Growers and crop advisers need to see, plant row by plant row, where a field is short of water or feed. They need a small camera-carrying quadcopter drone that surveys a field, lands at a hub on its edge, charges there and is stored in it. One person without tools must be able to stow it and change its battery. It works over dust and wet crops, and takes off from the hub or from firm, mown ground.

It is a premium product, in which reliable data matters more than the lowest price. The maker is a small drone workshop. Sixty aircraft a year can't pay for large tools, so even a small one must earn its place. Assembly is bench work with hand tools.

The camera, the hub's bay and its charge rails already exist.

| Need | Target or limit |
|---|---|
| Hover time on one charge, with camera | 24 min |
| Take-off mass | at most 3.0 kg |
| Full thrust, for gusts | at least 1.5 times the weight |
| Span in flight, rotors included | at most 1,000 × 1,000 mm |
| Bay in the hub | 400 × 400 mm, 200 mm high |
| Stowing and battery change | by hand, no tools; battery within 1 min |
| Camera (given) | 48 wide × 38 high × 36 mm deep, 80 g; two M2 threads in its back, 28 mm apart |
| Camera's view | from straight down to 20° above level; held level while the aircraft leans 30° |
| Hub's charge rails (given) | flush with a flat floor, 20 mm wide, 240 mm long, centres 95 mm apart; 16.8 V, 6 A, right-hand rail positive |
| Weather | rain from above must not reach the electronics |
| Volume | 60 a year |

---

**What 24 minutes and a 400 mm bay ask for**

I aim at 2.4 kg, but size the power for 2.7 kg to cover cables, paint and what the estimate misses. Hover then takes about 305 W, an estimate to be tested. Eight cells hold 8 × 3.6 V × 5 Ah = 144 Wh, and 144 × 0.85 / 305 = 0.40 h, or 24 minutes.

The structure is sized for 13 N of lift at each rotor. Heights below are from the floor.

| Choice | Taken | Alternative | Why it loses |
|---|---|---|---|
| Fitting the bay | folding arms and blades, 394 mm rotors | fixed arms, 195 mm rotors | hover power goes as 1/diameter: 305 × 394/195 = 616 W, 12 min |
| Arm levels | front at 121 mm, rear at 52 mm | all at one level | a folded front motor lands level with the rear hinge, at y −87 |
| Battery | eight cells, four in series, two in parallel | four cells | 72 Wh lasts about 14 min even in the lighter aircraft, and the 57 A peak exceeds the 45 A of one cell |
| | | twelve cells | 4 × 71 g more brings 2.7 kg to 2.98 kg before a larger case |
| Load path | sheet frame between two metal yokes | nylon body carries the arms | nylon creeps under the screws that hold the arms |

With 394 mm rotors the rear tips pass 48 mm apart. When folded, the rear spinners end at 101.6 mm, about 2.7 mm below the tips of the front hinge pins.

**An arm that folds but doesn't rattle**

- **Tube.** It is bought carbon fibre, 18 mm outside and 16 mm inside. At its root the bending is 13 N × 187 mm = 2.4 N m. Over a section modulus of 215 mm³ that is 11 MPa. The leads and their plugs set the bore, not strength.
- **Hinge.** The rear arm is the longer: 13 N × 219 mm = 2.8 N m. Its two bushes sit 14 mm apart and take about 200 N each, or 10 MPa on 5 × 4 mm.
- **Lock.** A plain bolt needs clearance, which would shake at the rotor. A sprung tooth tapered 8° a side drops into a notch instead, and wedges the arm's heel onto its stop. Its flank and its bore both rub, so friction of 0.07 keeps the arm from driving it back. The spring gives 11 N. A button draws the tooth 2.4 mm out for folding.

**Rotors**

The motors drive directly. At 470 rpm/V, 0.26 N m takes 13 A. The motor is rated for 18 A and its controller channel for 30 A. At 5,200 rpm that torque is 142 W. With 55% of it useful, a 394 mm disc gives about 12 N.

Each blade turns on a 3 mm pin held at both ends. A 13 g blade with its centre of mass 88 mm out pulls 0.013 × 0.088 × 545² = 340 N. That is 24 MPa in double shear. The nylon eye round it is weaker, and lift bends it too; its fatigue strength when damp has to be worked out. An O-ring keeps the folded blade where it is put.

**Keeping the picture level**

Two hollow-shaft motors turn the camera in roll and pitch; the aircraft itself does the yaw. Pitch runs from −120° to +50°: 90° down and 20° up, each with the aircraft's own 30° added. A range of −90° to +30° would lose straight down as soon as the nose rises, and 20° above level once it dips more than 10°. The roll axis lies 10.5 mm to the right, where the pitch motor balances the camera. If a 0.1 kg stage is 2 mm out of balance, it needs 2 mN m, and each motor is rated for 30. Four silicone dampers stand between gimbal and hood.

The cells weigh 568 g and lie on average 42 mm aft, which offsets much of the nose load.

**Battery and charging**

The pack slides out of the tail. It has a tapered nose, a flared guide and a socket that floats 0.8 mm, so the plug lines up before its pins meet. Foam pads take up the play and press it back against its catch.

The hub charges through a stud in each of the four legs, 94.8 mm apart across the body. Each stud is backed by foam and is 0.6 mm proud when lifted, so that all four can touch. An ideal diode keeps them dead in flight.

**Pieces and how they are made**

| Pieces | Material | Process and what it asks |
|---|---|---|
| Yokes | aluminium 6061-T6 | milled; pocket corners of 3 mm radius or more |
| Frame, gimbal link, camera cradle | aluminium 5052-H32 | laser-cut and bent; inside bends equal the thickness; holes that must line up are drilled after bending |
| Arm knuckles; hubs, rings, spinners | aluminium 7075-T6 | turned; knuckles and spinners then milled |
| Motor mounts, leg sleeves, tube collars | aluminium 6061-T6 | turned; mounts then milled |
| Hinge and lock pins | stainless 420 | turned, hardened, ground; the lock's tooth is milled before hardening |
| Shells, covers, legs, battery case and guide, gimbal mount | PA12 | powder-printed; 1.5 mm shell walls, no tools |
| Blades | PA6-GF30 | injection moulded; edges at least 0.8 mm |
| Gasket, cushions, pads | foam, EPDM | laser-cut sheet |
| Battery straps | nickel-plated steel | laser-cut, 0.3 mm |
| Charge studs | brass | turned, gold-plated |

The blades are the one place where moulds may pay: 480 a year in two hands, thin, twisted and of matched weight.

Two printed pieces can differ by more than half a millimetre over the cover's 222 mm screw diagonal. Its M2.5 button-head screws therefore float in 3.3 mm holes, on flat seats.

Motors, speed controller, computer, gimbal motors, cells, connectors, small cameras and mesh are bought; the mesh is cut with scissors.

**Leads through a hinge**

Three phase leads and a lamp lead run through each arm, close past the hinge pin, so folding hardly moves them. Their 4 mm plugs pass every hole singly. A motor or an arm comes off with the belly shut.

**Assembly and service**

1. Bond the knuckle, tube and motor mount; fit the motor and its leads.
2. Load the locks into the yokes and hang the arms.
3. Glue the mesh into the mid shell and the belly cover. Fit the front yoke to the frame, then the mid shell and the rear yoke.
4. Fit the computer and battery guide above, and the power board and speed controller below.
5. Close the belly; the legs plug in from outside.
6. Fit the flight controller, then the hood with its balanced gimbal, then the deck.
7. Slide in the pack, check the motors' directions, and fit the propellers last.

**Check against the brief**

| Target | Verdict |
|---|---|
| 24 min hover | to be tested; 24 min by calculation, with no reserve |
| 3.0 kg | to be tested; 2.4 kg estimated, 2.7 kg allowed for |
| Thrust 1.5 × weight | to be tested; 4 × 12 N is 1.6 times the weight of 3.0 kg |
| 1,000 mm span | met: 896 × 864 mm |
| Bay | met: 356 mm across the stowed blades, 348 mm long, 171 mm high, of 400 × 400 × 200 mm; where the rails lie in it has to be asked, as the camera reaches 203 mm ahead of the studs' middle |
| Stowing, battery change | no tools needed; time to be tested |
| Camera fit | met: 48 × 38 × 36 mm, held by two M2 screws 28 mm apart |
| Camera's view | movement met: −120° to +50° in pitch (90 + 30 down, 20 + 30 up) and ±35° in roll cover a 30° lean; whether hood, front rotors and legs stay out of the picture at the ends of that range has to be checked |
| Charge rails | positions met: 94.8 for 95 mm, 210 of 240 mm long, right side positive; how the aircraft lands within 5 mm sideways has to be worked out; contact on dirty rails to be tested |
| Rain from above | to be tested; the gaps round the pack and the front yoke, and the cover's screw holes, still need seals |
| Work over dust and wet crops | missed: the gap round the gimbal's stem is open |
| 60 a year | no moulds but the two for the blades, which must first be shown to pay |
| Cost | not costed; to be priced before release |

**What I accept, and what must still change**

- The low rear arms make folding possible but put the rear blades only about 85 mm above the ground. Feet under those motors guard them, yet stubble remains a risk. Its height has to be asked for; the bay leaves 29 mm for longer legs and feet.
- Bare louvres, nose slots and belly vents would let in chaff, soil and spray, so polyester mesh with 0.25 mm openings is glued behind them, where a soft brush reaches it from outside. With 0.15 mm threads it leaves (0.25/0.40)² = 39% of their area open, so the cooling has to be tested with it in place.
- Finer dust and damp air still pass the mesh. Every board must therefore be coated against moisture on the bench, once its leads are soldered on; contacts, sensor openings and the faces that pass heat stay bare. The model doesn't have this step yet.
- The gap round the gimbal's stem is open to dust and spray. A soft skirt has to close it and leave the dampers free. How it lets the stem in from behind, how the gimbal's leads pass through it and how soft it must be have to be worked out and tried in flight.
- The pack's plug is rated for 60 A and sees 57 A at full thrust, by estimate. Measure this, and fit a larger plug if it runs hot.
- The lock can move 1.07 mm further in before the notch, with its 0.3 mm of play, grips both flanks. Taking up play uses about 0.9 mm, which leaves under 0.2 mm for tolerance and wear. To leave 0.6 mm, the notch needs about 0.45 mm of play.
- The cover's screws bear on little nylon and may only be tightened to 0.06 N m.

I haven't yet built the skirt, the rain seals or the boards' coating into the model that follows. They hold up the release, and so do the cooling test, the check of the camera's picture, the lock's notch and the blades' eyes.

design.py (build123d, millimetres) builds the pieces and their assembly, and ends with product, the parts list, where each made piece names the folder of its shop programs. Its other words: bodies: what moves as one, the first standing still; joins: how the copies of a body hold; joints: a tree, each at 0 in the pose drawn; stops: copies that meet at the end of a range; springs: their two ends; cables: drawn only; order: each copy with the way it comes from, and how far; show: about six seconds of the product at work; limbs: a latch, tab or flap that bends as part of its piece; yearly: how many are made in a year; spec: the ratings, loads, sizes and flows of such a product; drives: what moves each axis; tools: tool points with their payload; balances: it walks, flies, swims or balances. Part 1 of 4:

FILE: design.py
"""Survey quadcopter: folding arms and blades, a two-axis multispectral camera, a slide-in battery."""

import functools
import math

from build123d import *


# ---- Levels. The nose points to +y; the origin lies under the middle of the four rotors.
BELLY_Z = 36  # underside of the fuselage
WAIST_Z = 66  # seam of belly cover and mid shell, underside of the frame
SEAM_Z = 107  # seam of mid shell and top shell, top of the frame
RIM_Z = 141  # top of the grey shell
DECK_Z = 142  # top of the light cover
PLINTH_Z = 154
MODULE_Z = 168
WALL = 1.5  # sintered shells
LEAD_IN = 0.3  # at the mouth of a bore that fits
GAP = 0.2  # half a seam between two sintered pieces
PLAY = 0.4  # across a sintered hole and what is bonded in it
CLEAR = 0.5  # between a sintered or bent piece and what it passes

# ---- Skin. Rows: z, half width, y of tail, y of nose, tail radius, nose radius, taper toward the nose.
BODY_HALF, TAIL_Y, TAIL_R = 58.5, -106, 35
TAPER_LENGTH, TAPER_R = 50, 200
TOP_ROWS = [
    (SEAM_Z, BODY_HALF, TAIL_Y, 210, TAIL_R, 17, 3),
    (114, BODY_HALF, TAIL_Y, 213.5, TAIL_R, 17, 3),
    (121, BODY_HALF, TAIL_Y, 211.5, TAIL_R, 17, 3),
    (128, BODY_HALF, TAIL_Y, 206, TAIL_R, 17, 2.5),
    (134, BODY_HALF, TAIL_Y, 198.5, TAIL_R, 17, 2),
    (138, 57.5, -104.5, 192, 34, 17.5, 1),
    (RIM_Z, 54.5, -101, 185, 30, 18, 0.5),
]
MID_ROWS = [
    (WAIST_Z, 50.5, TAIL_Y, 128, 27, 15, 0),
    (80, 54.5, TAIL_Y, 130, 31, 15, 0),
    (92, 57, TAIL_Y, 135, 33.5, 15, 0),
    (100, 58, TAIL_Y, 140, 34.5, 15, 0),
    (SEAM_Z, BODY_HALF, TAIL_Y, 146, TAIL_R, 15, 0),
]
BELLY_ROWS = [
    (BELLY_Z, 42, TAIL_Y, 117, 10, 10, 0),
    (38, 45, TAIL_Y, 121, 10, 12, 0),
    (44, 47.5, TAIL_Y, 125, 10, 14, 0),
    (54, 49, TAIL_Y, 127, 10, 15, 0),
    (WAIST_Z, 50.5, TAIL_Y, 128, 10, 15, 0),
]
PLINTH_ROWS = [
    (141.5, 49.5, -36, 136, 24, 24, 0),
    (143, 46.5, -29, 127, 21, 21, 0),
    (146, 45, -25, 123, 18.5, 18.5, 0),
    (PLINTH_Z, 43.5, -22, 120, 16.5, 16.5, 0),
]
PLINTH_ROOM_ROWS = [(138, 44.5, -25, 123, 18, 18, 0), (PLINTH_Z - 2, 42, -20.5, 118.5, 15, 15, 0)]
MODULE_ROWS = [
    (PLINTH_Z, 41, -19, 117, 14, 14, 0),
    (163, 40.5, -18, 116, 13.5, 13.5, 0),
    (166.5, 39, -16, 114.5, 12, 12, 0),
    (MODULE_Z, 37, -14, 112.5, 10, 10, 0),
]

# ---- Top cover, port panel and hood
COVER_HALF, COVER_TAIL, COVER_NOSE, COVER_SEAM_Y = 52.5, -98, 182, -46
COVER_TAIL_R, COVER_NOSE_R, COVER_T, COVER_GAP = 27, 16, 2, 0.4
COVER_Z = DECK_Z - COVER_T
COVER_SCREWS = [(-40, 170), (40, 170), (-43, -36), (43, -36)]
COVER_PAD, COVER_PAD_D = 1, 10  # under each screw head
COVER_HOLE_D, COVER_SEAT_D, COVER_SEAT_Z = 3.3, 5.6, DECK_Z - 1.5  # wide holes under flat seats, in which the screws float as far as two sintered pieces differ
COVER_RIB_X, COVER_RIB_H, COVER_RIB_CLEAR = 45, 10, 4.5  # its outer face, its depth, and how far from the screws it ends
GASKET_T, GASKET_W, GASKET_SQUEEZE = 3, 3, 1.2  # soft sponge, ASTM D1056 2A0
LEDGE_Z, LEDGE_T, LEDGE_W = COVER_Z - GASKET_T + GASKET_SQUEEZE, 1.8, 4
SEAM_BEAM_W, SEAM_BEAM_H, PANEL_RIB_T = 8, 5.9, 2  # under the cross seam and round the port panel
STATUS_LAMP = (47.5, 50)
PORTS = [(-31.5, -77), (31.5, -77)]
PORT_D, PORT_EYE, PORT_COLLAR_D = 13, 5, 18
PORT_SPIGOT_D, PORT_BORE, PORT_SEAT_Z, PORT_H, PORT_LID = 10.8, 8.5, 143, 5.5, 1
PANEL_SCREWS, PANEL_BOSS_Z = [(s * x, y) for x, y in ((45, -67), (20, -90.5), (18, -53.5)) for s in (-1, 1)], 136
STEREO_SCREWS, STEREO_Z, STEREO_T = [(-14, PORTS[0][1]), (14, PORTS[0][1])], 134, 1.2
MODULE_SCREWS = [(x, y) for x in (-18, 18) for y in (-10, 108)]
DIFFUSER, DIFFUSER_SIZE = (-27, 98), (14, 3)
BUTTON_AT, BUTTON_TILT, BUTTON_SIZE = (0, 197, 134.3), -34, (13, 7)
CORNER_CAMERA, CORNER_TURN = (51, 208, 116), 45
FACET_AT, FACET_NORMAL = (45.2, 202.2, 130.5), (0.53, 0.53, 0.67)
HOOD_FLOOR_Y, HOOD_FOOT_T, HOOD_WEB_X, HOOD_WEB_Y, HOOD_WEB_T = 141.5, 3.5, 49.5, 153, 2

# ---- Arms
FRONT_PIVOT, FRONT_ROTOR, FRONT_FOLD = (70, 125), (251, 235), 120
REAR_PIVOT, REAR_ROTOR, REAR_FOLD = (60, -87), (221, -235), 128
YOKE_H = 28
FRONT_Z, REAR_Z = SEAM_Z + YOKE_H / 2, WAIST_Z - YOKE_H / 2
LUG_R, LUG_FLANK, LUG_BLEND, LUG_EDGE = 12.5, 30, 9, 0.8
CLEVIS_HALF, CLEVIS_FLOOR, CLEVIS_RAMP = 9.1, 9.5, 1  # from the arm's axis, from the pin, and the lead-in at each lug's tip
PIN_D, PIN_HEAD_D, PIN_HEAD_H, PIN_SEAT_D, PIN_EYE_D = 5, 12, 2, 13, 3
PIN_PLAY, PIN_EYE_DEPTH, PIN_END_PLAY, PIN_LAND = 0.03, 2.5, 0.2, 1.8
CLIP_GROOVE_D, CLIP_D, CLIP_T = 3.2, 7, 0.6  # E-clip DIN 6799 3.2
PIN_GROOVE = PIN_HEAD_H - YOKE_H - PIN_END_PLAY
PIN_GROOVE_END = PIN_GROOVE - CLIP_T - 0.05
PIN_TIP = PIN_GROOVE_END - PIN_LAND
BUSH_D, BUSH_L, BUSH_FLANGE_D, BUSH_FLANGE_T = 6, 4, 10, 0.5  # flanged polymer bush 5 x 6 x 4
NECK_D, TUBE_D, TUBE_BORE, TUBE_L = 17, 18, 16, 150
COLLAR_D, COLLAR_BORE, COLLAR_L = 19.6, 18.1, 14
SPIGOT_D, SPIGOT_L, SPIGOT_BORE, SPIGOT_PIN_D = 15.8, 25, 12.5, 2  # 0.1 of glue a side
EYE_R, EYE_END, HEEL_L = 9.2, 12, 7
NOTCH_FLOOR, NOTCH_PLAY, NOTCH_ROOT_R, NOTCH_LIP_R = 5.2, 0.3, 1.05, 0.4
WIRE_SLOT_H, WIRE_SLOT_END, KNUCKLE_BORE_END = 8, 10, 9.8
LOCK_D, LOCK_L, LOCK_PLAY, LOCK_OFF = 5.8, 19, 0.06, 6
LOCK_TIP_AT, LOCK_SCREW_AT, LOCK_TRAVEL, LOCK_WEAR = 7.2, 13.8, 2.4, 1.4  # from the hinge pin; the way back, and the way on that takes up play and wear
TOOTH_W, TOOTH_TAPER, TOOTH_ROOT, TOOTH_ROOT_R = 3, 8, 5.4, 2  # a wedge of 8 degrees a side, which no load on the arm drives back
LOCK_NECK_D, LOCK_SLOT_W, LOCK_BUTTON = 5, 5.2, (12, 9, 6.5)  # the button's width, height and reach
SPRING_D, SPRING_WIRE, SPRING_COILS, SPRING_FITTED, SPRING_FREE = 5.5, 0.7, 10, 14.2, 20  # 11 N as fitted, 16 N pressed
LOCK_BORE_END = LOCK_TIP_AT + LOCK_L + SPRING_FITTED
WIRE_HOLE_D, WIRE_HOLE_L, WIRE_HOLE_ASIDE, WIRE_HOLE_OFF = 7.5, 6, 5, 1.4
SLEEVE_BORE, SLEEVE_L, SLEEVE_GLUE = 6.3, 4, 0.1  # rubber, where the leads flex
YOKE_STEP, YOKE_WALL, CLEVIS_WALL, YOKE_CORNER = 1.5, 2, 5, 3.5
BEAM_HALF, BEAM_BLOCK_X, BEAM_SLOT, END_PLATE_HALF = 12, 25, (42, 12), 27  # front yoke
SHELF_Y, SHELF_SLOPE = -126, 40
SHELF_FRONT_Y = REAR_PIVOT[1] + LUG_R
TAIL_CAMERA_X, TAIL_CAMERA_D, TAIL_CAMERA_THREAD, TAIL_WALL = 26, 12, 10, 3
TONGUE_X, TONGUE_Y = (25, 36), -51  # rear yoke
TAIL_SCREWS, TAIL_SCREW_DEPTH = [(-10, -119), (10, -119)], (8, 10)

# ---- Motor mount and motor
MOUNT_R, MOUNT_FLAT, MOUNT_NECK, MOUNT_FLARE_START = 18.5, 9, 37, 35
MOUNT_PLATE, MOUNT_POCKET_R, MOUNT_POCKET_TAIL, MOUNT_CLEAR_D = 2.5, 14.5, (-17, 5), 8
CAP_SCREWS, CAP_SCREW_DEPTH, CAP_T = [(0, 13.5), (0, -13.5)], (5, 6.5), 2.5
MOTOR_CROSS = [(25, 45), (25, 225), (19, 135), (19, 315)]  # M3 on a 19 x 25 cross, turned so that a driver passes the lamp
MOTOR_HOLES = [(across / 2 * math.cos(math.radians(a)), across / 2 * math.sin(math.radians(a))) for across, a in MOTOR_CROSS]
MOTOR_LEADS, MOTOR_LEAD_D = (-9.2, 0), 6.5
MOTOR_D, MOTOR_H, MOTOR_FOOT_H, MOTOR_TOP_T, SHAFT_D = 34, 26, 4, 4, 4
MOTOR_BEARING_Z = (0.5, 16.5)  # 684
LAMP_D, LAMP_SEAT_X = 3, 14.35
COUPLING_D, COUPLING_L, COUPLING_X, COUPLING_OFF = 4, 14, -44, 2.6  # sleeved bullet plugs in the mount's neck
ARM_FOOT_D, ARM_FOOT_SEAT, ARM_FOOT_CLEAR = 21, 2.2, 2  # under each rear motor; it clears a flat floor, so that the charge studs seat

# ---- Propeller, 15.5 x 5.3 inch
ROTOR_R, PROP_PITCH = 197, 135
HUB_D, SPINNER_D, SPINNER_H, SPINNER_FLATS = 23, 17, 4.5, 16
HUB_T, HUB_POST_D, HUB_PILOT, RING_T = 3.5, 5.2, 1.5, 2
HUB_CLEAR_D, RING_PLAY = 3.2, 0.05
HUB_SCREWS = [(0, -7.5), (0, 7.5)]  # two M3, 15 apart
BLADE_PIN_X, BLADE_PIN_D, BLADE_PIN_L = 8, 3, 10
BLADE_ROOT_R, BLADE_ROOT_T, BLADE_PLAY, BLADE_STOW = 5.1, 4.4, 0.1, 82
HUB_POST_H = BLADE_ROOT_T + 2 * BLADE_PLAY
FRICTION_CORD, FRICTION_SEAT = 1.5, (6.6, 1)  # an O-ring on each pin, and its recess in the root: squeezed by a fifth, it holds 25 N mm against the blade's 11
BLADE_SWING = 180 - math.degrees(math.asin((HUB_POST_D / 2 + BLADE_ROOT_R) / BLADE_PIN_X))
SPINNER_THREAD_L = 6
BLADE_ROWS = [  # radius, chord ahead of and behind the pin's line, thickness, edge land, share of the pitch angle
    (14, 4.6, 4.6, 4, 3.2, 0),
    (26, 6, 7, 3.6, 2, 0.15),
    (44, 10.5, 16, 3.4, 1, 0.7),
    (66, 12.5, 20.5, 3.1, 0.8, 1),
    (100, 11.5, 19.5, 2.7, 0.8, 1),
    (140, 8.5, 16.5, 2.2, 0.8, 1),
    (175, 4.5, 13.5, 1.7, 0.8, 1),
    (190, 1, 12, 1.4, 0.8, 1),
    (ROTOR_R - 0.5, -4.5, 11, 1.1, 0.8, 1),
]

# ---- Centre frame
FRAME_T, FRAME_BEND_R, FRAME_HALF, FLANGE_X = 1.5, 1.5, 41, 51
FRAME_FLOOR_Y, FRAME_FLANGE_Y = (-97, 115), (-62, 137)
FLOOR_Z, FLANGE_Z = WAIST_Z + FRAME_T, SEAM_Z - FRAME_T
FLANGE_SCREW_X, YOKE_SCREW_X = 46.5, 45.5
GUIDE_SCREWS = [(s * FLANGE_SCREW_X, y) for s in (-1, 1) for y in (-50, 10)]
SHELL_SCREWS = [(s * FLANGE_SCREW_X, y) for s in (-1, 1) for y in (-20, 92)]
FRONT_YOKE_SCREWS = [(s * YOKE_SCREW_X, FRONT_PIVOT[1] + y) for s in (-1, 1) for y in (-7.5, 7.5)]
REAR_YOKE_SCREWS = [(s * 31.5, y) for s in (-1, 1) for y in (-93, -56)]
HOOD_SCREWS, HOOD_FOOT_Z = [(x, y) for x, y in FRONT_YOKE_SCREWS if y > FRONT_PIVOT[1]], FRONT_Z - YOKE_STEP
FLOOR_WINDOWS = [(0, -77, 46, 28), (0, 30, 46, 45), (0, 74, 36, 30)]  # x, y, width, length
WALL_WINDOWS, WALL_WINDOW_H = [(-44, 36), (-2, 36), (40, 36), (86, 44)], 22  # y, length
WINDOW_R = (5, 8)  # in the floor, in the walls
TRUNK, TRUNK_HOLE, TRUNK_BORE = (0, 104), 12, 9  # the way of the thin cables through the floor
STANDOFF_D, CLEAR_M3, CLEAR_M25, CLEAR_M2, PILOT_D = 4.2, 3.4, 2.7, 2.2, 1.8
FOOT_T = 2.5  # ears and feet that the flange screws clamp
LOUVRES, LOUVRE_Z = [64 + 7 * k for k in range(6)], 87
INLETS = [76 + 5 * k for k in range(4)]
MESH_T, MESH_GLUE, BELLY_MESH = 0.3, 0.05, (40, 36)  # behind louvres, inlets and belly vents

# ---- Legs
LEG_X, LEG_REAR_Y, LEG_FRONT_Y, LEG_SPLAY = 29, -66, 98, 45
LEG_REACH, LEG_SEAT, LEG_PEG_X, LEG_PEG_D, PAD_T, PAD_D = 26, 7, 10, 5, 2, 14
LEG_H = BELLY_Z - PAD_T
LEG_ROWS = [(0, 5, 11.5, 8), (-8, 10, 9.5, 6.5), (-19, 19, 6.5, 5.5), (-29, 25, 6, 5.5), (-LEG_H, LEG_REACH, PAD_D / 2, 6.9)]  # z, x, half axes
STUD_D, STUD_T, STUD_STEM_D, STUD_STEM_L, STUD_CUP = 9, 1.7, 4, 6, (2, 3)
CUSHION_T, CUSHION_SQUEEZE = 2, 0.6  # foam behind each stud: lifted off the hub, the stud stands that much proud of its pad
STUD_SEAT = STUD_T + CUSHION_T - CUSHION_SQUEEZE - PAD_T
LEG_TOP = REAR_Z + YOKE_STEP  # where the leg's sleeve meets the rear yoke, or a standoff of the frame
LEG_STANDOFF, DOUBLER_W, DOUBLER_Z = FLOOR_Z - LEG_TOP, 13, BELLY_Z + 6.5
LEG_SLEEVE_D, LEG_SLEEVE_BORE, LEG_SLEEVE_L, LEG_FLANGE_D, LEG_FLANGE_T, LEG_BOSS_D = 5, 3.2, LEG_TOP - BELLY_Z + LEG_SEAT, 8, 1, 11.5
LEG_PEG_H, LEG_CHANNEL_D, LEG_PIN, LEG_SOCKET = 2, 2.8, (2, 5), (3, 6)  # a 2 mm pin in each peg, and its socket in the belly: diameter, length

# ---- Battery, 4S2P of 21700 cells
CELL_D, CELL_L, CELL_PITCH, CELL_REAR_Y = 21.6, 70.2, 23, -76.5  # a 21700 at its largest, with its sleeve
CELL_CAP_D, CELL_RING = 10, (11, 20.5, 0.3)  # the fish-paper ring that covers the can's rim round the plus cap
STRAP_T, STRAP_W, STRAP_END, STRAP_TAB = 0.3, 16, 6, 7.5
HOLDER_X, HOLDER_T, HOLDER_EDGE, HOLDER_ROD_D = 19, 3, 12.2, 5
GUIDE_FLOOR_T, GUIDE_PLAY, ROOF_PLAY, HATCH_PLAY, GUIDE_REAR_Y, GUIDE_END_T = 2, 0.4, 0.6, 0.8, -98, 2
GUIDE_FLARE = (5, 0.7, 1.2)  # the mouth opens wider than the hatch: over a length, at sides and roof, at the floor
BATTERY_HALF, BATTERY_FRONT, BATTERY_H, RUNNER_H, RUNNER_W = 37.2, 20, 60, 6, 2
NOSE_SIDE, NOSE_RUNNER, NOSE_LID = (4, 1.5), (6, 2.5), (3, 1)  # the pack's lead-in: length, depth
BATTERY_Z = FLOOR_Z + GUIDE_FLOOR_T + 0.05
BATTERY_TOP, HOLDER_Z = BATTERY_Z + BATTERY_H, BATTERY_Z + RUNNER_H + WALL + 0.05
CELL_YS, CELL_ZS = [CELL_REAR_Y + k * CELL_PITCH for k in range(4)], [HOLDER_Z + HOLDER_EDGE + k * CELL_PITCH for k in range(2)]
LATCH_W, LATCH_T, LATCH_ROOT_Y, LATCH_BARB_Y, LATCH_LIFT = 18, 2, -63, -92, 5.8
CATCH_L, CATCH_H, LATCH_CLEAR = 4, 2.7, 0.3  # the barb takes 2.4 of the catch, and ends just above the runners' feet
LATCH_Z = FLOOR_Z + GUIDE_FLOOR_T + CATCH_H + LATCH_CLEAR
LATCH_PAD_L, LATCH_PEG_D, LATCH_TAB_H, LATCH_RAMP = 14, 3, 17, (-66, 2)  # where the floor starts to rise over the latch, and by how much
LATCH_PEGS = [(x, LATCH_ROOT_Y + LATCH_PAD_L - 4) for x in (-4, 4)]
GRIP_HALF, GRIP_Y, GRIP_H, PULL_H, PULL_LIP = 12, -89.5, 24, 27, (2.5, 8)  # an opening of 19, and a slot of 14 behind the lip
PLUG_Z, PLUG_SIZE, PLUG_OUT, PLUG_FLANGE, PLUG_POWER_X = sum(CELL_ZS) / 2, (22, 8), 9, 1.5, 7
PLUG_POLES = [([(-PLUG_POWER_X, 0), (PLUG_POWER_X, 0)], 3.5), ([(0, -1.6)], 2), ([(x, 2) for x in (-2.7, -0.9, 0.9, 2.7)], 0.8)]  # power, charge, signals
BMS_SIZE, BMS_Y, BMS_Z = (68, 36), 11.6, 109.5
BMS_HOLES = [(x * HOLDER_X, y * 12) for x in (-1, 1) for y in (-1, 1)]
GUIDE_HALF, GUIDE_TOP, OVERTRAVEL = BATTERY_HALF + GUIDE_PLAY + WALL, BATTERY_TOP + ROOF_PLAY + WALL, 0.5
GUIDE_END_Y = BATTERY_FRONT + OVERTRAVEL
GUIDE_FRONT = GUIDE_END_Y + GUIDE_END_T
SOCKET_Y, SOCKET_WALL, SOCKET_L, SOCKET_FUNNEL, SOCKET_FLOAT = 21, 1.8, 14, 1, 0.8
SOCKET_SCREWS, SOCKET_BOSS, SOCKET_GROMMET, SOCKET_WASHER = [(-19, PLUG_Z), (19, PLUG_Z)], 3.5, (10, 7, 2, 2), (3.2, 9, 0.8)
SOCKET_BACK, SOCKET_SEAT = SOCKET_Y + SOCKET_L, GUIDE_FRONT + SOCKET_BOSS
PACK_PAD, PACK_PAD_GAP, SIDE_PAD_YS, ROOF_PAD_YS = (14, 8, 1.5), 1, (-82, 5), (-87, -13)  # foam, squeezed by a third
BUFFER, BUFFER_GAP, BUFFERS = (14, 10, 4), 2.8, [(-26, 84), (26, 84)]  # foam that holds the pack back against its catch

# ---- Boards
BOARD_T, BOARD_R, STACK = 1.6, 3, 30.5  # the 30.5 square of M3 holes
STACK_HOLES = [(x * STACK / 2, y * STACK / 2) for x in (-1, 1) for y in (-1, 1)]
ESC_Y, ESC_SIZE, ESC_STANDOFF, THERMAL_PAD, THERMAL_GAP = -32, 44, 6, (22, 40, 1.5), 1.2
POWER_Y, POWER_SIZE, POWER_STANDOFF, POWER_HOLE_D = 25, (68, 58), 8, 3.2
ESC_Z, ESC_SOCKET_Y, ESC_TAB = FLOOR_Z - ESC_STANDOFF - BOARD_T, 6, (8.5, -16)
POWER_HOLES = [(x * 27.5, y * 24.5) for x in (-1, 1) for y in (-1, 1)]
POWER_PORTS = {"pack": (0, 21), "esc": (0, -14), "controller": (-17, 24), "computer": (17, 24), "gimbal": (26, 15), "studs": (-17.5, -20), "charge": (-16, 14)}
XT60, XT60_PITCH, XT60_NOSE = (15.6, 8.2, 15.5), 7.2, 7.5  # width, height and length of either half, its poles' pitch, and how deep they mate
INLET_HOLE_D, OUTLET_HOLE_D, STUD_SOCKET_PEG = 4.5, 2.7, (4.32, 3)  # the Micro-Fit socket's peg: how far behind its pins, and its hole
FC_Y, FC_SIZE, FC_POST_H, FC_GROMMET = 3, (58, 46), 4, (7, 5, 2, 2)  # grommet: outside, waist, below, above
FC_SPACER = (3.1, 3.9, 5)  # bore, outside, length: the screw tightens on it, and squeezes the grommet by 0.6
FC_Z, FC_HOLE_D = GUIDE_TOP + FC_POST_H + FC_GROMMET[2], FC_GROMMET[1] + 0.1
FC_PORTS = {"radio": (-1, -13), "pack": (-1, 0), "power": (-1, 13), "navigation": (1, -13), "computer": (1, 0), "esc": (1, 13)}  # side, y
FC_FRONT_PORTS, PORT_H_ON_BOARD = {"gimbal": -5.5, "ranger": 5.5}, 2  # x
NAV_Y, NAV_SIZE, NAV_Z, NAV_HOLE_D = 62, (68, 82), PLINTH_Z + 3, 2.7
NAV_HOLES = [(x * 29, y) for x in (-1, 1) for y in (-36, 22)]
COMPUTER_Y, COMPUTER_SIZE, COMPUTER_STANDOFF = 74, (58, 38), 8
COMPUTER_HOLES = [(x * 25, y * 15) for x in (-1, 1) for y in (-1, 1)]
COMPUTER_Z, CHIP_H = WAIST_Z + COMPUTER_STANDOFF, 4
SINK_SIZE, SINK_H, SINK_BASE, SINK_FIN, SINK_POST, SINK_FINS = 30, 10, 2, 1.2, 5, 4
SINK_Z = COMPUTER_Z + BOARD_T + CHIP_H
FAN_H, FAN_HOLES = 7, [(x * 12, y * 12) for x in (-1, 1) for y in (-1, 1)]  # 30 mm fan
RADIO_Z, RADIO_SCREW_X, RADIO_BOSS = 120, 14, 4
ANTENNA_Y, ANTENNA_Z, ANTENNA_SIZE, ANTENNA_X = 45, 120, (40, 10), 56.5
LANDING_CAMERA_Y, RANGER_Y, RANGER_SCREW_X, RANGER_BOSS = 70, 92, 14, 5
RANGER_EYE, EYE_CAMERA_D, EYE_CAMERA_FLANGE, EYE_CAMERA_L, TAIL_CAMERA_L = (18, 9), 7, 8.5, 10, 12

# ---- Gimbal
CAMERA_W, CAMERA_FRONT = 48, 219
GIMBAL = (0, 200, 65)  # the middle of the pitch axis, about which camera and cradle balance
ROLL_X = 10.5  # the roll axis lies aside, where the pitch motor balances the camera
CAMERA_H, CAMERA_BACK, CAMERA_SCREWS = 38, 17, [(-14, 0), (14, 0)]
ROLL_RANGE, PITCH_RANGE = [-35, 35], [-120, 50]  # in work: the view, and the aircraft's lean of 30 either way
ROLL_STOPS, PITCH_STOPS = ([low - 5, high + 5] for low, high in (ROLL_RANGE, PITCH_RANGE))
GM_D, GM_H, GM_CIRCLE, GM_BORE = 26, 13, 14, 4  # gimbal motor
GM_HOLES = [(GM_CIRCLE / 2 * math.sin(math.radians(a)), GM_CIRCLE / 2 * math.cos(math.radians(a))) for a in (0, 120, 240)]
CRADLE_T, LINK_T, BRACKET_H, BRACKET_R, LINK_BACK = 2, 3, 22, 3, 30.5
CRADLE_X = CAMERA_W / 2 + CLEAR + CRADLE_T
CRADLE_SPAN, LINK_X = (-19, CRADLE_X - CRADLE_T), (ROLL_X - 17, CRADLE_X + GM_H)  # the free end, and the leg's inner face
LINK_WIRE_Y = -18
STOP_PIN_D, STOP_PIN_L, STOP_PRESS, STOP_R, STOP_ANGLE, STOP_EAR_W, STOP_FINGER_W = 3, 18, 0.03, 15.5, 300, 9, 5  # the pitch stop
STOP_SPREAD = math.degrees(math.asin((STOP_PIN_D + STOP_FINGER_W) / 2 / STOP_R))
LINK_EARS = [(STOP_ANGLE, STOP_EAR_W)]
CRADLE_EARS = [(STOP_ANGLE - end - math.copysign(STOP_SPREAD, end), STOP_FINGER_W) for end in PITCH_STOPS]
ROLL_POST_D = 5  # the roll stop, over the link's top edge
ROLL_POST_H = (BRACKET_H + ROLL_POST_D) / 2 / math.cos(math.radians(ROLL_STOPS[1]))
STEM_Y, STEM_T, STEM_SEAT, STEM_RIB = GIMBAL[1] - LINK_BACK - LINK_T - GM_H, 4, 3, 8
DAMPER_Y, DAMPER_SPAN, DAMPER_H, DAMPER_NECK, PLATE_T, PLATE_EDGE = 189, (40, 26), 9, 4.5, 2.5, 4.5  # centred on the mass that they carry
DAMPERS = [(ROLL_X + x * DAMPER_SPAN[0] / 2, DAMPER_Y + y * DAMPER_SPAN[1] / 2) for x in (-1, 1) for y in (-1, 1)]
PLATE_Z = SEAM_Z + WALL + DAMPER_H
DRIVER_Y, DRIVER_SIZE = 172, 26

# ---- Bought fasteners: head diameter and height
HEADS = {"cap": {2: (3.8, 2), 2.5: (4.5, 2.5), 3: (5.5, 3)}, "button": {2.5: (4.7, 1.4), 3: (5.7, 1.65)}, "sunk": {2: (4.48, 1.24), 3: (6.72, 1.86)},
         "tapping": {2.2: (4.2, 1.83)}}
INSERT_L = 4

ADD, CUT = Mode.ADD, Mode.SUBTRACT
LOW = (Align.CENTER, Align.CENTER, Align.MIN)


def polar(r, degrees):
    return Vector(r * math.cos(math.radians(degrees)), r * math.sin(math.radians(degrees)))


def heading(pivot, rotor):
    return math.degrees(math.atan2(rotor[1] - pivot[1], rotor[0] - pivot[0]))


def knuckle_length(pivot, rotor):
    return math.dist(pivot, rotor) - MOUNT_NECK - TUBE_L


def block(xs, ys, zs, mode=ADD):
    """A box between two values on each axis, in the open part."""
    with Locations((min(xs), min(ys), min(zs))):
        Box(*(abs(b - a) for a, b in (xs, ys, zs)), align=Align.MIN, mode=mode)


def posts(points, d, z0, z1, mode=ADD, plane=Plane.XY):
    """Bosses, or holes, from z0 to z1 above a plane, in the open part."""
    with Locations(*[plane.location * Pos(x, y, min(z0, z1)) for x, y in points]):
        Cylinder(d / 2, abs(z1 - z0), align=LOW, mode=mode)


def countersinks(points, d, z, plane=Plane.XY):
    """Seats for ISO 10642 heads, flush with a face that lies z above the plane."""
    head, depth = HEADS["sunk"][d]
    with Locations(*[plane.location * Pos(x, y, z - depth) for x, y in points]):
        Cone(d / 2, head / 2, depth, align=LOW, mode=CUT)


def lead_in(points, d, z, plane=Plane.XY):
    """Chamfers the mouths of bores in a face that lies z above the plane."""
    with Locations(*[plane.location * Pos(x, y, z - LEAD_IN) for x, y in points]):
        Cone(d / 2, d / 2 + LEAD_IN, LEAD_IN, align=LOW, mode=CUT)


def turned(profile, mode=ADD, about="z"):
    """A profile of (radius, height) about z, or of (x, radius) about x, in the open part."""
    plane, axis = (Plane.XZ, Axis.Z) if about == "z" else (Plane.XY, Axis.X)
    revolve(rounded([(*p, 0) for p in profile], plane), axis, mode=mode)


def rounded(corners, plane=Plane.XY):
    """A sketch through corners (x, y, radius)."""
    with BuildSketch(plane) as sketch:
        Polygon(*[c[:2] for c in corners], align=None)
        for x, y, radius in corners:
            if radius:
                fillet(sketch.vertices().sort_by_distance((x, y))[0], radius)
    return sketch.sketch


def both_sides(corners):
    return corners + [(-x, y, r) for x, y, r in reversed(corners)]


def plan(z, half, tail, nose, tail_r, nose_r, taper=0):
    """The fuselage's outline at one height."""
    knee = [(half, nose - TAPER_LENGTH, TAPER_R)] if taper else []
    return rounded(both_sides([(half, tail, tail_r), *knee, (half - taper, nose, nose_r)]), Plane.XY.offset(z))


def cover_plan(z, grow=0):
    return plan(z, COVER_HALF + grow, COVER_TAIL - grow, COVER_NOSE + grow, COVER_TAIL_R + grow, COVER_NOSE_R + grow)


def cap_plan(inset):
    """The module cap's outline at its foot."""
    z, half, tail, nose, tail_r, nose_r, _ = MODULE_ROWS[0]
    return plan(z, half - inset, tail + inset, nose - inset, tail_r - inset, nose_r - inset)


def even(rows, count, sizes=4):
    """Rows at even steps, on curves through the given ones that never overshoot them."""
    steps = [math.hypot(b[0] - a[0], max(abs(v - u) for u, v in zip(a[1:sizes], b[1:sizes]))) for a, b in zip(rows, rows[1:])]
    rates = [[(v - u) / h for u, v in zip(a, b)] for a, b, h in zip(rows, rows[1:], steps)]
    slopes = [rates[0], *([2 * p * q / (p + q) if p * q > 0 else 0 for p, q in zip(a, b)] for a, b in zip(rates, rates[1:])), rates[-1]]
    out = []
    for i in range(count):
        s, k = i * sum(steps) / (count - 1), 0
        while k < len(steps) - 1 and s > steps[k]:
            s, k = s - steps[k], k + 1
        t, h = s / steps[k], steps[k]
        out.append(tuple(round((1 + 2 * t) * (1 - t) ** 2 * a + t * (1 - t) ** 2 * h * p + t * t * (3 - 2 * t) * b + t * t * (t - 1) * h * q, 6)
                         for a, b, p, q in zip(rows[k], rows[k + 1], slopes[k], slopes[k + 1])))
    return out


def skin(rows, count=9):
    return [plan(*row) for row in even(rows, count)]


def room(rows, shift=0, below=1, above=1, wall=WALL):
    """The rows of a shell's inside: one wall in, moved up by shift, and run on past the ends."""
    inner = [(z + shift, half - wall, tail + wall, nose - wall, r0 - wall, r1 - wall, taper) for z, half, tail, nose, r0, r1, taper in rows]
    return [(inner[0][0] - below, *inner[0][1:]), *inner[1:-1], (inner[-1][0] + above, *inner[-1][1:])]


def moved(points, dy):
    return [(x, y + dy) for x, y in points]


def corner_plane(side):
    """The seat of a corner camera; its z looks outward."""
    way = polar(1, CORNER_TURN)
    return Plane((side * CORNER_CAMERA[0], *CORNER_CAMERA[1:]), x_dir=(0, 0, 1), z_dir=(side * way.X, way.Y, 0))


def facet_plane(side):
    return Plane((side * FACET_AT[0], *FACET_AT[1:]), z_dir=(side * FACET_NORMAL[0], *FACET_NORMAL[1:]))


BUTTON_PLANE = Plane(Location(BUTTON_AT, (BUTTON_TILT, 0, 0)))
FACING_NOSE = Plane((0, 0, 0), x_dir=(-1, 0, 0), z_dir=(0, 1, 0))  # its y is up
FACING_LEFT = Plane((0, 0, 0), x_dir=(0, -1, 0), z_dir=(-1, 0, 0))  # its y is up
LEGS = [(x * LEG_X, y, math.degrees(math.atan2(way, x / math.tan(math.radians(LEG_SPLAY))))) for y, way in ((LEG_FRONT_Y, 1), (LEG_REAR_Y, -1)) for x in (1, -1)]


# ================================================================ Shells and covers


def panel_tabs():
    """For each screw of the port panel: the way to the nearest ledge, and how far off it lies."""
    ways = lambda x, y: [(90 - math.copysign(90, x), COVER_HALF - LEDGE_W - abs(x)), (270, y - COVER_TAIL - LEDGE_W), (90, COVER_SEAM_Y - SEAM_BEAM_W / 2 - y)]
    return [min(ways(x, y), key=lambda way: way[1]) for x, y in PANEL_SCREWS]


def make_top_shell():
    """The grey rim and hood: it carries the covers, the corner cameras and the gimbal."""
    with BuildPart() as inside:
        (z, half, tail, nose, *corners), *upper = room(TOP_ROWS, shift=-1, above=0)
        loft(skin([(z, half, tail, nose - WALL, *corners), *upper], 11))  # set back at the chin, where the wall leans out
        block((-80, 80), (-120, 230), (LEDGE_Z - LEDGE_T, 150), CUT)
        block((-80, 80), (HOOD_FLOOR_Y, 230), (100, SEAM_Z + WALL), CUT)
        for side in (-1, 1):
            with Locations(facet_plane(side).offset(-WALL)):
                Box(80, 80, 20, align=LOW, mode=CUT)
            posts([(0, 0)], EYE_CAMERA_D + 4, -7, 5, CUT, corner_plane(side))
            block((side * ANTENNA_X, side * 60), (ANTENNA_Y - 22, ANTENNA_Y + 22), (ANTENNA_Z - 6, ANTENNA_Z + 6), CUT)
            # a web and a bulkhead that carry the hood on the front yoke
            web = (side * HOOD_WEB_X, side * (HOOD_WEB_X + HOOD_WEB_T))
            block(web, (HOOD_SCREWS[0][1] - 4, HOOD_FLOOR_Y), (HOOD_FOOT_Z, 150), CUT)
            block(web, (HOOD_FLOOR_Y, HOOD_WEB_Y), (100, 150), CUT)
            block((web[0], side * 60), (HOOD_WEB_Y, HOOD_WEB_Y + HOOD_WEB_T), (100, 150), CUT)
        with BuildSketch(BUTTON_PLANE.offset(-3)):
            SlotOverall(BUTTON_SIZE[0] + 4, BUTTON_SIZE[1] + 4)
        extrude(amount=8, mode=CUT)
    with BuildPart() as shell:
        loft(skin(TOP_ROWS, 11))
        for side in (-1, 1):
            with Locations(facet_plane(side)):
                Box(80, 80, 20, align=LOW, mode=CUT)
        add(inside.part, mode=CUT)
        # recess and opening for the covers
        extrude(cover_plan(LEDGE_Z, COVER_GAP), 5, mode=CUT)
        extrude(cover_plan(LEDGE_Z - 4, -LEDGE_W), 5, mode=CUT)
        posts([STATUS_LAMP], 4.6, LEDGE_Z - 3, LEDGE_Z + 1, CUT)
        posts(SHELL_SCREWS, HEADS["button"][3][0] + CLEAR, LEDGE_Z - 3, LEDGE_Z + 1, CUT)  # lets each screw and its driver by
        # a beam under the cross seam, notched for the upward camera's lead
        block((-ANTENNA_X - 0.7, ANTENNA_X + 0.7), (COVER_SEAM_Y - SEAM_BEAM_W / 2, COVER_SEAM_Y + SEAM_BEAM_W / 2), (LEDGE_Z - SEAM_BEAM_H, LEDGE_Z - LEDGE_T))
        block((-COVER_HALF, COVER_HALF), (COVER_SEAM_Y - SEAM_BEAM_W / 2, COVER_SEAM_Y + SEAM_BEAM_W / 2), (LEDGE_Z - LEDGE_T, LEDGE_Z))
        block((-1.5, 1.5), (COVER_SEAM_Y - SEAM_BEAM_W, COVER_SEAM_Y + SEAM_BEAM_W), (GUIDE_TOP, LEDGE_Z - SEAM_BEAM_H + 2), CUT)
        # bosses for the cover's inserts, tabs for the port panel, feet on the frame
        boss_top = COVER_Z - COVER_PAD
        posts(COVER_SCREWS, 7.5, boss_top - 7.5, boss_top)
        for x, y in COVER_SCREWS:
            block((x, math.copysign(ANTENNA_X + 0.7, x)), (y - 2, y + 2), (boss_top - 7.5, boss_top - 3.5))
            block((x, math.copysign(COVER_HALF, x)), (y - 2, y + 2), (boss_top - 3.5, LEDGE_Z - 0.2))
        posts(COVER_SCREWS, 3.5, boss_top - 6.3, boss_top, CUT)
        tab = (PANEL_BOSS_Z - 2, PANEL_BOSS_Z)
        posts(PANEL_SCREWS, 8, *tab)
        for (x, y), (along, ledge) in zip(PANEL_SCREWS, panel_tabs()):
            for start, zs in ((0, tab), (ledge, (PANEL_BOSS_Z, LEDGE_Z - 0.5))):
                with Locations(Location((x, y, zs[0]), (0, 0, along))), Locations((start, 0, 0)):
                    Box(ledge + LEDGE_W + 2 - start, 8, zs[1] - zs[0], align=(Align.MIN, Align.CENTER, Align.MIN))
        posts(SHELL_SCREWS, 8, SEAM_Z, SEAM_Z + FOOT_T)
        for x, y in SHELL_SCREWS:
            block((x, math.copysign(BODY_HALF - 0.8, x)), (y - 4, y + 4), (SEAM_Z, SEAM_Z + FOOT_T))
            gusset = [(math.copysign(v, x), z, 0) for v, z in ((FLANGE_SCREW_X + 4, SEAM_Z + 1), (BODY_HALF - 0.8, SEAM_Z + 1), (BODY_HALF - 0.8, SEAM_Z + 16))]
            extrude(rounded(gusset, Plane.XZ.offset(-y)), 1, both=True)
        posts(PANEL_SCREWS, 2.5, PANEL_BOSS_Z - 3, PANEL_BOSS_Z, CUT)
        posts(SHELL_SCREWS, CLEAR_M3, SEAM_Z, SEAM_Z + FOOT_T, CUT)
        for x, y in HOOD_SCREWS:
            block((x - math.copysign(4, x), math.copysign(HOOD_WEB_X + 1, x)), (y - 4, HOOD_FLOOR_Y + HOOD_WEB_T), (HOOD_FOOT_Z, HOOD_FOOT_Z + HOOD_FOOT_T))
            block((x - math.copysign(4, x), math.copysign(HOOD_WEB_X + 1, x)), (HOOD_FLOOR_Y, HOOD_FLOOR_Y + HOOD_WEB_T), (SEAM_Z + 1, HOOD_FOOT_Z))
        posts(HOOD_SCREWS, CLEAR_M3 + GAP, HOOD_FOOT_Z, HOOD_FOOT_Z + HOOD_FOOT_T, CUT)
        # windows for the front yoke, the battery, the cameras and the button
        for side in (-1, 1):
            block((side * 55.5, side * 62), (FRONT_PIVOT[1] - END_PLATE_HALF - CLEAR, FRONT_PIVOT[1] + END_PLATE_HALF + CLEAR), (100, SEAM_Z + YOKE_H + CLEAR), CUT)
            posts([(0, 0)], EYE_CAMERA_D + PLAY, -10, 0, CUT, corner_plane(side))
            posts([(0, 0)], EYE_CAMERA_FLANGE + 0.5, 0, 5, CUT, corner_plane(side))
        block((-BATTERY_HALF - HATCH_PLAY, BATTERY_HALF + HATCH_PLAY), (-110, -95), (100, BATTERY_TOP + HATCH_PLAY), CUT)
        with BuildSketch(BUTTON_PLANE.offset(-1)):
            SlotOverall(BUTTON_SIZE[0] + 2 * PLAY, BUTTON_SIZE[1] + 2 * PLAY)
        extrude(amount=5, mode=CUT)
        posts([(0, 0)], 6 + PLAY, -4, 0, CUT, BUTTON_PLANE)
        # the hood's floor: a notch for the gimbal's stem, holes for its dampers
        block((ROLL_X - GM_D / 2 - 2, ROLL_X + GM_D / 2 + 2), (HOOD_FLOOR_Y - 1, STEM_Y + STEM_RIB + 2), (100, SEAM_Z + 3), CUT)
        posts(DAMPERS, DAMPER_NECK, SEAM_Z, SEAM_Z + WALL, CUT)
    return shell.part


def make_mid_shell():
    """The waist of the fuselage, with the cooling air's way in and out"""
    with BuildPart() as shell:
        loft(skin(MID_ROWS, 7))
        loft(skin(room(MID_ROWS, below=0.3, above=0.3), 7), mode=CUT)
        screws = GUIDE_SCREWS + SHELL_SCREWS
        posts(screws, 8, FLANGE_Z - 7, FLANGE_Z)
        for x, y in screws:
            block((x, math.copysign(BODY_HALF - 1.2, x)), (y - 1.5, y + 1.5), (FLANGE_Z - 7, FLANGE_Z))
        posts(screws, 4, FLANGE_Z - 5.8, FLANGE_Z, CUT)
        block((-BATTERY_HALF - HATCH_PLAY, BATTERY_HALF + HATCH_PLAY), (-110, -95), (BATTERY_Z - HATCH_PLAY, 110), CUT)
        # a notch for each lock's button
        wide, high, _ = LOCK_BUTTON
        for (x, y), z, way in ((FRONT_PIVOT, SEAM_Z, -1), (REAR_PIVOT, WAIST_Z, 1)):
            for side in (-1, 1):
                block((side * (x - LOCK_SCREW_AT - LOCK_NECK_D / 2 - LOCK_TRAVEL - CLEAR), side * x), (y - wide / 2 - CLEAR, y + wide / 2 + CLEAR), (z, z + way * (GAP + high + CLEAR)), CUT)
        with BuildSketch(Plane.YZ):
            with Locations(*[(y, LOUVRE_Z) for y in LOUVRES]):
                SlotOverall(20, 3, rotation=70)
        extrude(amount=70, both=True, mode=CUT)
        with BuildSketch(FACING_NOSE.offset(120)):
            with Locations(*[(x, z) for x in (-22, 22) for z in INLETS]):
                SlotOverall(20, 2.5)
        extrude(amount=25, mode=CUT)
    return shell.part


def wall_mesh(xs, ys, zs):
    """Mesh that lies against the inside of the mid shell, drawn as a plain sheet."""
    outer, inner = (skin(room(MID_ROWS, below=0.3, above=0.3, wall=WALL + inset), 7) for inset in (MESH_GLUE, MESH_GLUE + MESH_T))
    with BuildPart() as mesh:
        loft(outer)
        block(xs, ys, zs, Mode.INTERSECT)
        loft(inner, mode=CUT)
    return mesh.part


def make_louvre_mesh():
    """For the right side; turned about, it serves the left."""
    return wall_mesh((45, 60), (LOUVRES[0] - 6.5, LOUVRES[-1] + 6.5), (LOUVRE_Z - 11.5, LOUVRE_Z + 11))


def make_nose_mesh():
    return wall_mesh((-34, 34), (120, 150), (INLETS[0] - 3, INLETS[-1] + 3))


def make_belly_cover():
    """Closes the lower bay and the tail shelf, and carries the legs and the downward sensors"""
    shelf_z, floor = REAR_Z - YOKE_H / 2, BELLY_Z + WALL
    with BuildPart() as cover:
        loft(skin(BELLY_ROWS))
        loft(skin(room(BELLY_ROWS, shift=WALL, below=0, above=0)), mode=CUT)
        block((-60, 60), (-130, SHELF_FRONT_Y + CLEAR), (30, 70), CUT)
        half, corner = REAR_PIVOT[0] - CLEVIS_FLOOR - 0.5, shelf_corner()
        cheek = SHELF_Y + 0.5 + (half - corner) * math.tan(math.radians(SHELF_SLOPE))
        plate = [(corner, SHELF_Y + 0.5, 6), (half, cheek, 6), (half, SHELF_FRONT_Y - 6, 4), (BELLY_ROWS[0][1] - 2, SHELF_FRONT_Y + 2, 0)]
        extrude(rounded(both_sides(plate), Plane.XY.offset(BELLY_Z)), shelf_z - BELLY_Z)
        posts(TAIL_SCREWS, CLEAR_M3, BELLY_Z, shelf_z, CUT)
        # over each leg a doubler for its socket, and a column that bears on the frame or on the rear yoke
        for x, y, turn in LEGS:
            peg = tuple(Vector(x, y) + polar(LEG_PEG_X, turn))[:2]
            with BuildSketch(Plane.XY.offset(floor - 0.5)):
                with Locations(Vector(x, y) + polar(LEG_PEG_X / 2, turn)):
                    SlotCenterToCenter(LEG_PEG_X, DOUBLER_W, rotation=turn)
            extrude(amount=(WAIST_Z if y > 0 else DOUBLER_Z) - floor + 0.5)
            if y > 0:  # a window for the socket's lead, and a hollow above it
                block((peg[0] - 2, peg[0] + 2), (peg[1], peg[1] - 2 * DOUBLER_W), (DOUBLER_Z, DOUBLER_Z + 4), CUT)
                posts([peg], DOUBLER_W - 4, DOUBLER_Z, WAIST_Z, CUT)
            else:
                posts([(x, y)], LEG_SLEEVE_D + 4, floor - 0.5, LEG_TOP)
            posts([(x, y)], LEG_SLEEVE_D + PLAY, BELLY_Z, WAIST_Z, CUT)
            posts([peg], LEG_PEG_D + PLAY, BELLY_Z, BELLY_Z + LEG_PEG_H + LEAD_IN, CUT)
            posts([peg], LEG_SOCKET[0] + PLAY, BELLY_Z, DOUBLER_Z, CUT)
        # tabs that locate it in the mid shell
        for side in (-1, 1):
            for y in (-30, 30, 85):
                block((side * 47.5, side * 49.5), (y - 6, y + 6), (WAIST_Z - 5, WAIST_Z))
                block((side * 47.5, side * 48.7), (y - 6, y + 6), (WAIST_Z, WAIST_Z + 2))
        posts([(0, LANDING_CAMERA_Y)], EYE_CAMERA_D + 4, floor - 0.5, BELLY_Z + 6)
        posts([(0, LANDING_CAMERA_Y)], EYE_CAMERA_D + PLAY, BELLY_Z, BELLY_Z + 6, CUT)
        bosses = [(-RANGER_SCREW_X, RANGER_Y), (RANGER_SCREW_X, RANGER_Y)]
        posts(bosses, 5.5, floor - 0.5, floor + RANGER_BOSS)
        posts(bosses, PILOT_D, floor - 0.5, floor + RANGER_BOSS, CUT)
        with BuildSketch(Plane.XY.offset(BELLY_Z)):
            with Locations((0, RANGER_Y)):
                RectangleRounded(*(v + 2 * CLEAR for v in RANGER_EYE), 0.5)
            with Locations((0, ESC_Y)), GridLocations(1, 6, 1, 6):
                SlotOverall(36, 2.5)
        extrude(amount=WALL + 0.5, mode=CUT)
    return cover.part

def make_top_cover():
    """The light deck, with the flared plinth of the module."""
    with BuildPart() as cover:
        extrude(cover_plan(COVER_Z), COVER_T)
        fillet(cover.edges().group_by(Axis.Z)[-1], 1.2)
        block((-60, 60), (-110, COVER_SEAM_Y + GAP), (130, 150), CUT)
        loft(skin(PLINTH_ROWS, 8))
        loft([plan(*row) for row in PLINTH_ROOM_ROWS], mode=CUT)
        posts(COVER_SCREWS, COVER_PAD_D, COVER_Z - COVER_PAD, COVER_Z)
        posts(COVER_SCREWS, COVER_HOLE_D, COVER_Z - COVER_PAD, DECK_Z, CUT)
        posts(COVER_SCREWS, COVER_SEAT_D, COVER_SEAT_Z, DECK_Z, CUT)
        posts([STATUS_LAMP], LAMP_D + 0.3, COVER_Z, PLINTH_Z, CUT)
        # a rib along both sides and across the nose, which holds the cover down on its gasket between the screws
        rear, front = COVER_SCREWS[-1][1] + COVER_RIB_CLEAR, COVER_SCREWS[0][1] - COVER_RIB_CLEAR
        rib = [(COVER_RIB_X - WALL, front - WALL, 0), (COVER_RIB_X - WALL, rear, 0), (COVER_RIB_X, rear, 0), (COVER_RIB_X, front, 0)]
        extrude(rounded(both_sides(rib), Plane.XY.offset(COVER_Z - COVER_RIB_H)), COVER_RIB_H + COVER_T / 2, dir=(0, 0, 1))
        # an upstand that locates the cap and keeps drips out, posts for the navigation board, screw holes and a cable way
        extrude(cap_plan(WALL + PLAY), 2)
        extrude(cap_plan(WALL + PLAY + 1), 2, mode=CUT)
        holes = moved(NAV_HOLES, NAV_Y)
        posts(holes, 5.5, PLINTH_Z - 3.5, NAV_Z)
        posts(holes, PILOT_D, PLINTH_Z - 3.5, NAV_Z, CUT)
        posts(MODULE_SCREWS, 2.5, PLINTH_Z - 2, PLINTH_Z, CUT)
        with BuildSketch(Plane.XY.offset(PLINTH_Z)):
            with Locations((0, 48)):
                RectangleRounded(48, 104, 8)
        extrude(amount=-2, mode=CUT)
    return cover.part


def make_port_panel():
    """The deck behind the cross seam, with a collar round each port."""
    with BuildPart() as panel:
        extrude(cover_plan(COVER_Z), COVER_T)
        fillet(panel.edges().group_by(Axis.Z)[-1], 1.2)
        block((-60, 60), (COVER_SEAM_Y - GAP, 200), (130, 150), CUT)
        with Locations(*[(x, y, DECK_Z) for x, y in PORTS]):
            Cone(PORT_COLLAR_D / 2, PORT_D / 2 + 0.3, PORT_SEAT_Z - DECK_Z, align=LOW)
        posts(PORTS, PORT_SPIGOT_D + PLAY, COVER_Z, PORT_SEAT_Z, CUT)
        # a rib all round, which spreads its six screws' pull over the gasket, and bosses for them and for the stereo camera
        for inset, mode in ((LEDGE_W + CLEAR, ADD), (LEDGE_W + CLEAR + PANEL_RIB_T, CUT)):
            front = COVER_SEAM_Y - SEAM_BEAM_W / 2 + LEDGE_W - inset
            extrude(plan(PANEL_BOSS_Z, COVER_HALF - inset, COVER_TAIL + inset, front, COVER_TAIL_R - inset, 3), COVER_Z - PANEL_BOSS_Z, mode=mode)
        for points, z in ((PANEL_SCREWS, PANEL_BOSS_Z), (STEREO_SCREWS, STEREO_Z + STEREO_T)):
            posts(points, 5.5, z, COVER_Z)
            posts(points, PILOT_D, z, DECK_Z - 0.9, CUT)
    return panel.part


def make_module_cap():
    """The radome over the satellite antenna and the sunlight sensor."""
    with BuildPart() as cap:
        loft(skin(MODULE_ROWS, 8))
        loft(skin(room(MODULE_ROWS, shift=-WALL, below=0, above=0), 8), mode=CUT)
        posts(MODULE_SCREWS, 5.5, PLINTH_Z, MODULE_Z - 1)
        posts(MODULE_SCREWS, PILOT_D, PLINTH_Z, PLINTH_Z + 6, CUT)
        # the diffuser's window, with a ledge under it
        for grow, z, depth, mode in ((3.5, MODULE_Z - 1, WALL, ADD), (PLAY, MODULE_Z, WALL, CUT), (-1, MODULE_Z, 2 * WALL, CUT)):
            with BuildSketch(Plane.XY.offset(z)):
                with Locations(DIFFUSER):
                    SlotOverall(*(v + grow for v in DIFFUSER_SIZE), rotation=90)
            extrude(amount=-depth, mode=mode)
    return cap.part


def make_diffuser():
    with BuildPart() as diffuser:
        with BuildSketch():
            SlotOverall(*DIFFUSER_SIZE)
        extrude(amount=WALL)
    return diffuser.part


def make_cover_gasket():
    """Keeps rain on the deck out, round the covers and under their seam; the vents below have mesh instead"""
    with BuildPart() as gasket:
        extrude(cover_plan(0), GASKET_T)
        extrude(cover_plan(0, -GASKET_W), GASKET_T, mode=CUT)
        block((-COVER_HALF, COVER_HALF), (COVER_SEAM_Y - GASKET_W, COVER_SEAM_Y + GASKET_W), (0, GASKET_T))
    return gasket.part


def make_port_bezel():
    """The turret of an upward camera; z = 0 is its shoulder."""
    drop, bore = PORT_SEAT_Z - COVER_Z, PORT_BORE / 2
    with BuildPart() as bezel:
        turned([(bore, -drop), (PORT_SPIGOT_D / 2 - 0.3, -drop), (PORT_SPIGOT_D / 2, 0.3 - drop), (PORT_SPIGOT_D / 2, 0), (PORT_D / 2, 0), (PORT_D / 2, PORT_H - 1),
                (PORT_D / 2 - 1, PORT_H), (PORT_EYE / 2, PORT_H), (PORT_EYE / 2, PORT_H - PORT_LID), (bore, PORT_H - PORT_LID)])
    return bezel.part


def leg_channel():
    """The way of the charge lead, from the peg down to the stud."""
    z, x = LEG_ROWS[2][:2]
    with BuildLine() as way:
        Spline((LEG_PEG_X, 0, -LEG_PEG_H), (x + 0.5, 0, z + 1), (LEG_REACH, 0, STUD_T + STUD_STEM_L - BELLY_Z), tangents=[(0, 0, -1), (0, 0, -1)])
    return way.edge()


def make_leg():
    """z = 0 lies on the belly, round the screw; the foot stands out along x"""
    way = leg_channel()
    with BuildPart() as leg:
        for z, x, long, wide in even(LEG_ROWS, 7):
            with BuildSketch(Plane.XY.offset(z)):
                with Locations((x, 0)):
                    Ellipse(long, wide)
        loft()
        posts([(0, 0)], LEG_BOSS_D, -LEG_SEAT, 0)
        posts([(LEG_PEG_X, 0)], LEG_PEG_D, 0, LEG_PEG_H)
        posts([(0, 0)], LEG_SLEEVE_D + PLAY, -LEG_SEAT, 0, CUT)
        posts([(0, 0)], LEG_FLANGE_D + PLAY, -LEG_H, -LEG_SEAT, CUT)
        with BuildSketch(Plane(way @ 0)):
            Circle(LEG_CHANNEL_D / 2)
        sweep(path=way, mode=CUT)
        posts([(LEG_PEG_X, 0)], LEG_CHANNEL_D, -LEG_PEG_H, LEG_PEG_H, CUT)
        posts([(LEG_REACH, 0)], STUD_D + PLAY, -LEG_H, STUD_SEAT - LEG_H, CUT)
        posts([(LEG_REACH, 0)], STUD_STEM_D + PLAY, -LEG_H, STUD_T + STUD_STEM_L + 1 - BELLY_Z, CUT)
    return leg.part


def make_leg_sleeve():
    """Takes the leg screw's pull, metal on metal, so that the nylon round it doesn't creep; z = 0 bears on the leg"""
    bore, r, flange = LEG_SLEEVE_BORE / 2, LEG_SLEEVE_D / 2, LEG_FLANGE_D / 2
    with BuildPart() as sleeve:
        turned([(bore, -LEG_FLANGE_T), (flange, -LEG_FLANGE_T), (flange, 0), (r, 0), (r, LEG_SLEEVE_L - LEAD_IN), (r - LEAD_IN, LEG_SLEEVE_L), (bore, LEG_SLEEVE_L)])
    return sleeve.part


def make_stud_cushion():
    with BuildPart() as cushion:
        posts([(0, 0)], STUD_D, 0, CUSHION_T)
        posts([(0, 0)], STUD_STEM_D + PLAY, 0, CUSHION_T, CUT)
    return cushion.part


def make_charge_stud():
    """z = 0 bears on its cushion; the lead is soldered into the cup"""
    cup, floor = STUD_CUP[0] / 2, STUD_STEM_L - STUD_CUP[1]
    with BuildPart() as stud:
        turned([(0, -STUD_T), (STUD_D / 2 - 0.4, -STUD_T), (STUD_D / 2, 0.4 - STUD_T), (STUD_D / 2, 0), (STUD_STEM_D / 2, 0), (STUD_STEM_D / 2, STUD_STEM_L - 0.3),
                (STUD_STEM_D / 2 - 0.3, STUD_STEM_L), (cup, STUD_STEM_L), (cup, floor), (0, floor - 0.6 * cup)])
    return stud.part


def make_foot_pad():
    with BuildPart() as pad:
        posts([(0, 0)], PAD_D, 0, PAD_T)
        posts([(0, 0)], STUD_D + 0.4, 0, PAD_T, CUT)
    return pad.part


# ================================================================ Frame and yokes


def frame_holes():
    """The holes of the frame's floor, by diameter."""
    standoffs = moved(STACK_HOLES, ESC_Y) + moved(POWER_HOLES, POWER_Y) + moved(COMPUTER_HOLES, COMPUTER_Y) + [(x, y) for x, y, _ in LEGS if y > 0]
    return {STANDOFF_D: standoffs, CLEAR_M3: REAR_YOKE_SCREWS, TRUNK_HOLE: [TRUNK]}


def make_centre_frame():
    """A hat section of sheet that joins the two yokes and carries the boards"""
    inner, outer, bend = FRAME_BEND_R, FRAME_BEND_R + FRAME_T, FRAME_HALF - FRAME_T
    below = [(FLANGE_X, FLANGE_Z, 0), (FRAME_HALF, FLANGE_Z, inner), (FRAME_HALF, WAIST_Z, outer)]
    above = [(bend, FLOOR_Z, inner), (bend, SEAM_Z, outer), (FLANGE_X, SEAM_Z, 0)]
    flip = lambda corners: [(-x, z, r) for x, z, r in reversed(corners)]
    low, high = WAIST_Z + outer, SEAM_Z - outer
    side = [(FRAME_FLOOR_Y[0], 60), (FRAME_FLOOR_Y[1], 60), (FRAME_FLOOR_Y[1], low), (FRAME_FLANGE_Y[1], high), (FRAME_FLANGE_Y[1], 110),
            (FRAME_FLANGE_Y[0], 110), (FRAME_FLANGE_Y[0], high), (FRAME_FLOOR_Y[0], low)]
    with BuildPart() as frame:
        extrude(rounded(below + flip(below) + flip(above) + above, Plane.XZ), 150, both=True)
        extrude(rounded([(*p, 0) for p in side], Plane.YZ), 60, both=True, mode=Mode.INTERSECT)
        with BuildSketch(Plane.XY.offset(WAIST_Z)):
            for x, y, w, l in FLOOR_WINDOWS:
                with Locations((x, y)):
                    RectangleRounded(w, l, WINDOW_R[0])
        extrude(amount=FRAME_T, mode=CUT)
        with BuildSketch(Plane.YZ):
            for y, l in WALL_WINDOWS:
                with Locations((y, (WAIST_Z + SEAM_Z) / 2)):
                    RectangleRounded(l, WALL_WINDOW_H, WINDOW_R[1])
        extrude(amount=60, both=True, mode=CUT)
        for d, points in frame_holes().items():
            posts(points, d, WAIST_Z, FLOOR_Z, CUT)
        posts(GUIDE_SCREWS + SHELL_SCREWS + FRONT_YOKE_SCREWS, CLEAR_M3, FLANGE_Z, SEAM_Z, CUT)
    return frame.part


def lock_slot(pivot, side, z=0):
    """The slot that a lock's button slides in; its inner end stops the button."""
    first, last = LOCK_SCREW_AT - LOCK_WEAR, LOCK_SCREW_AT + LOCK_TRAVEL - (LOCK_SLOT_W - LOCK_NECK_D) / 2
    with BuildSketch(Plane.XY.offset(z)) as slot:
        with Locations((side * (pivot[0] - (first + last) / 2), pivot[1])):
            SlotCenterToCenter(last - first, LOCK_SLOT_W)
    return slot.sketch
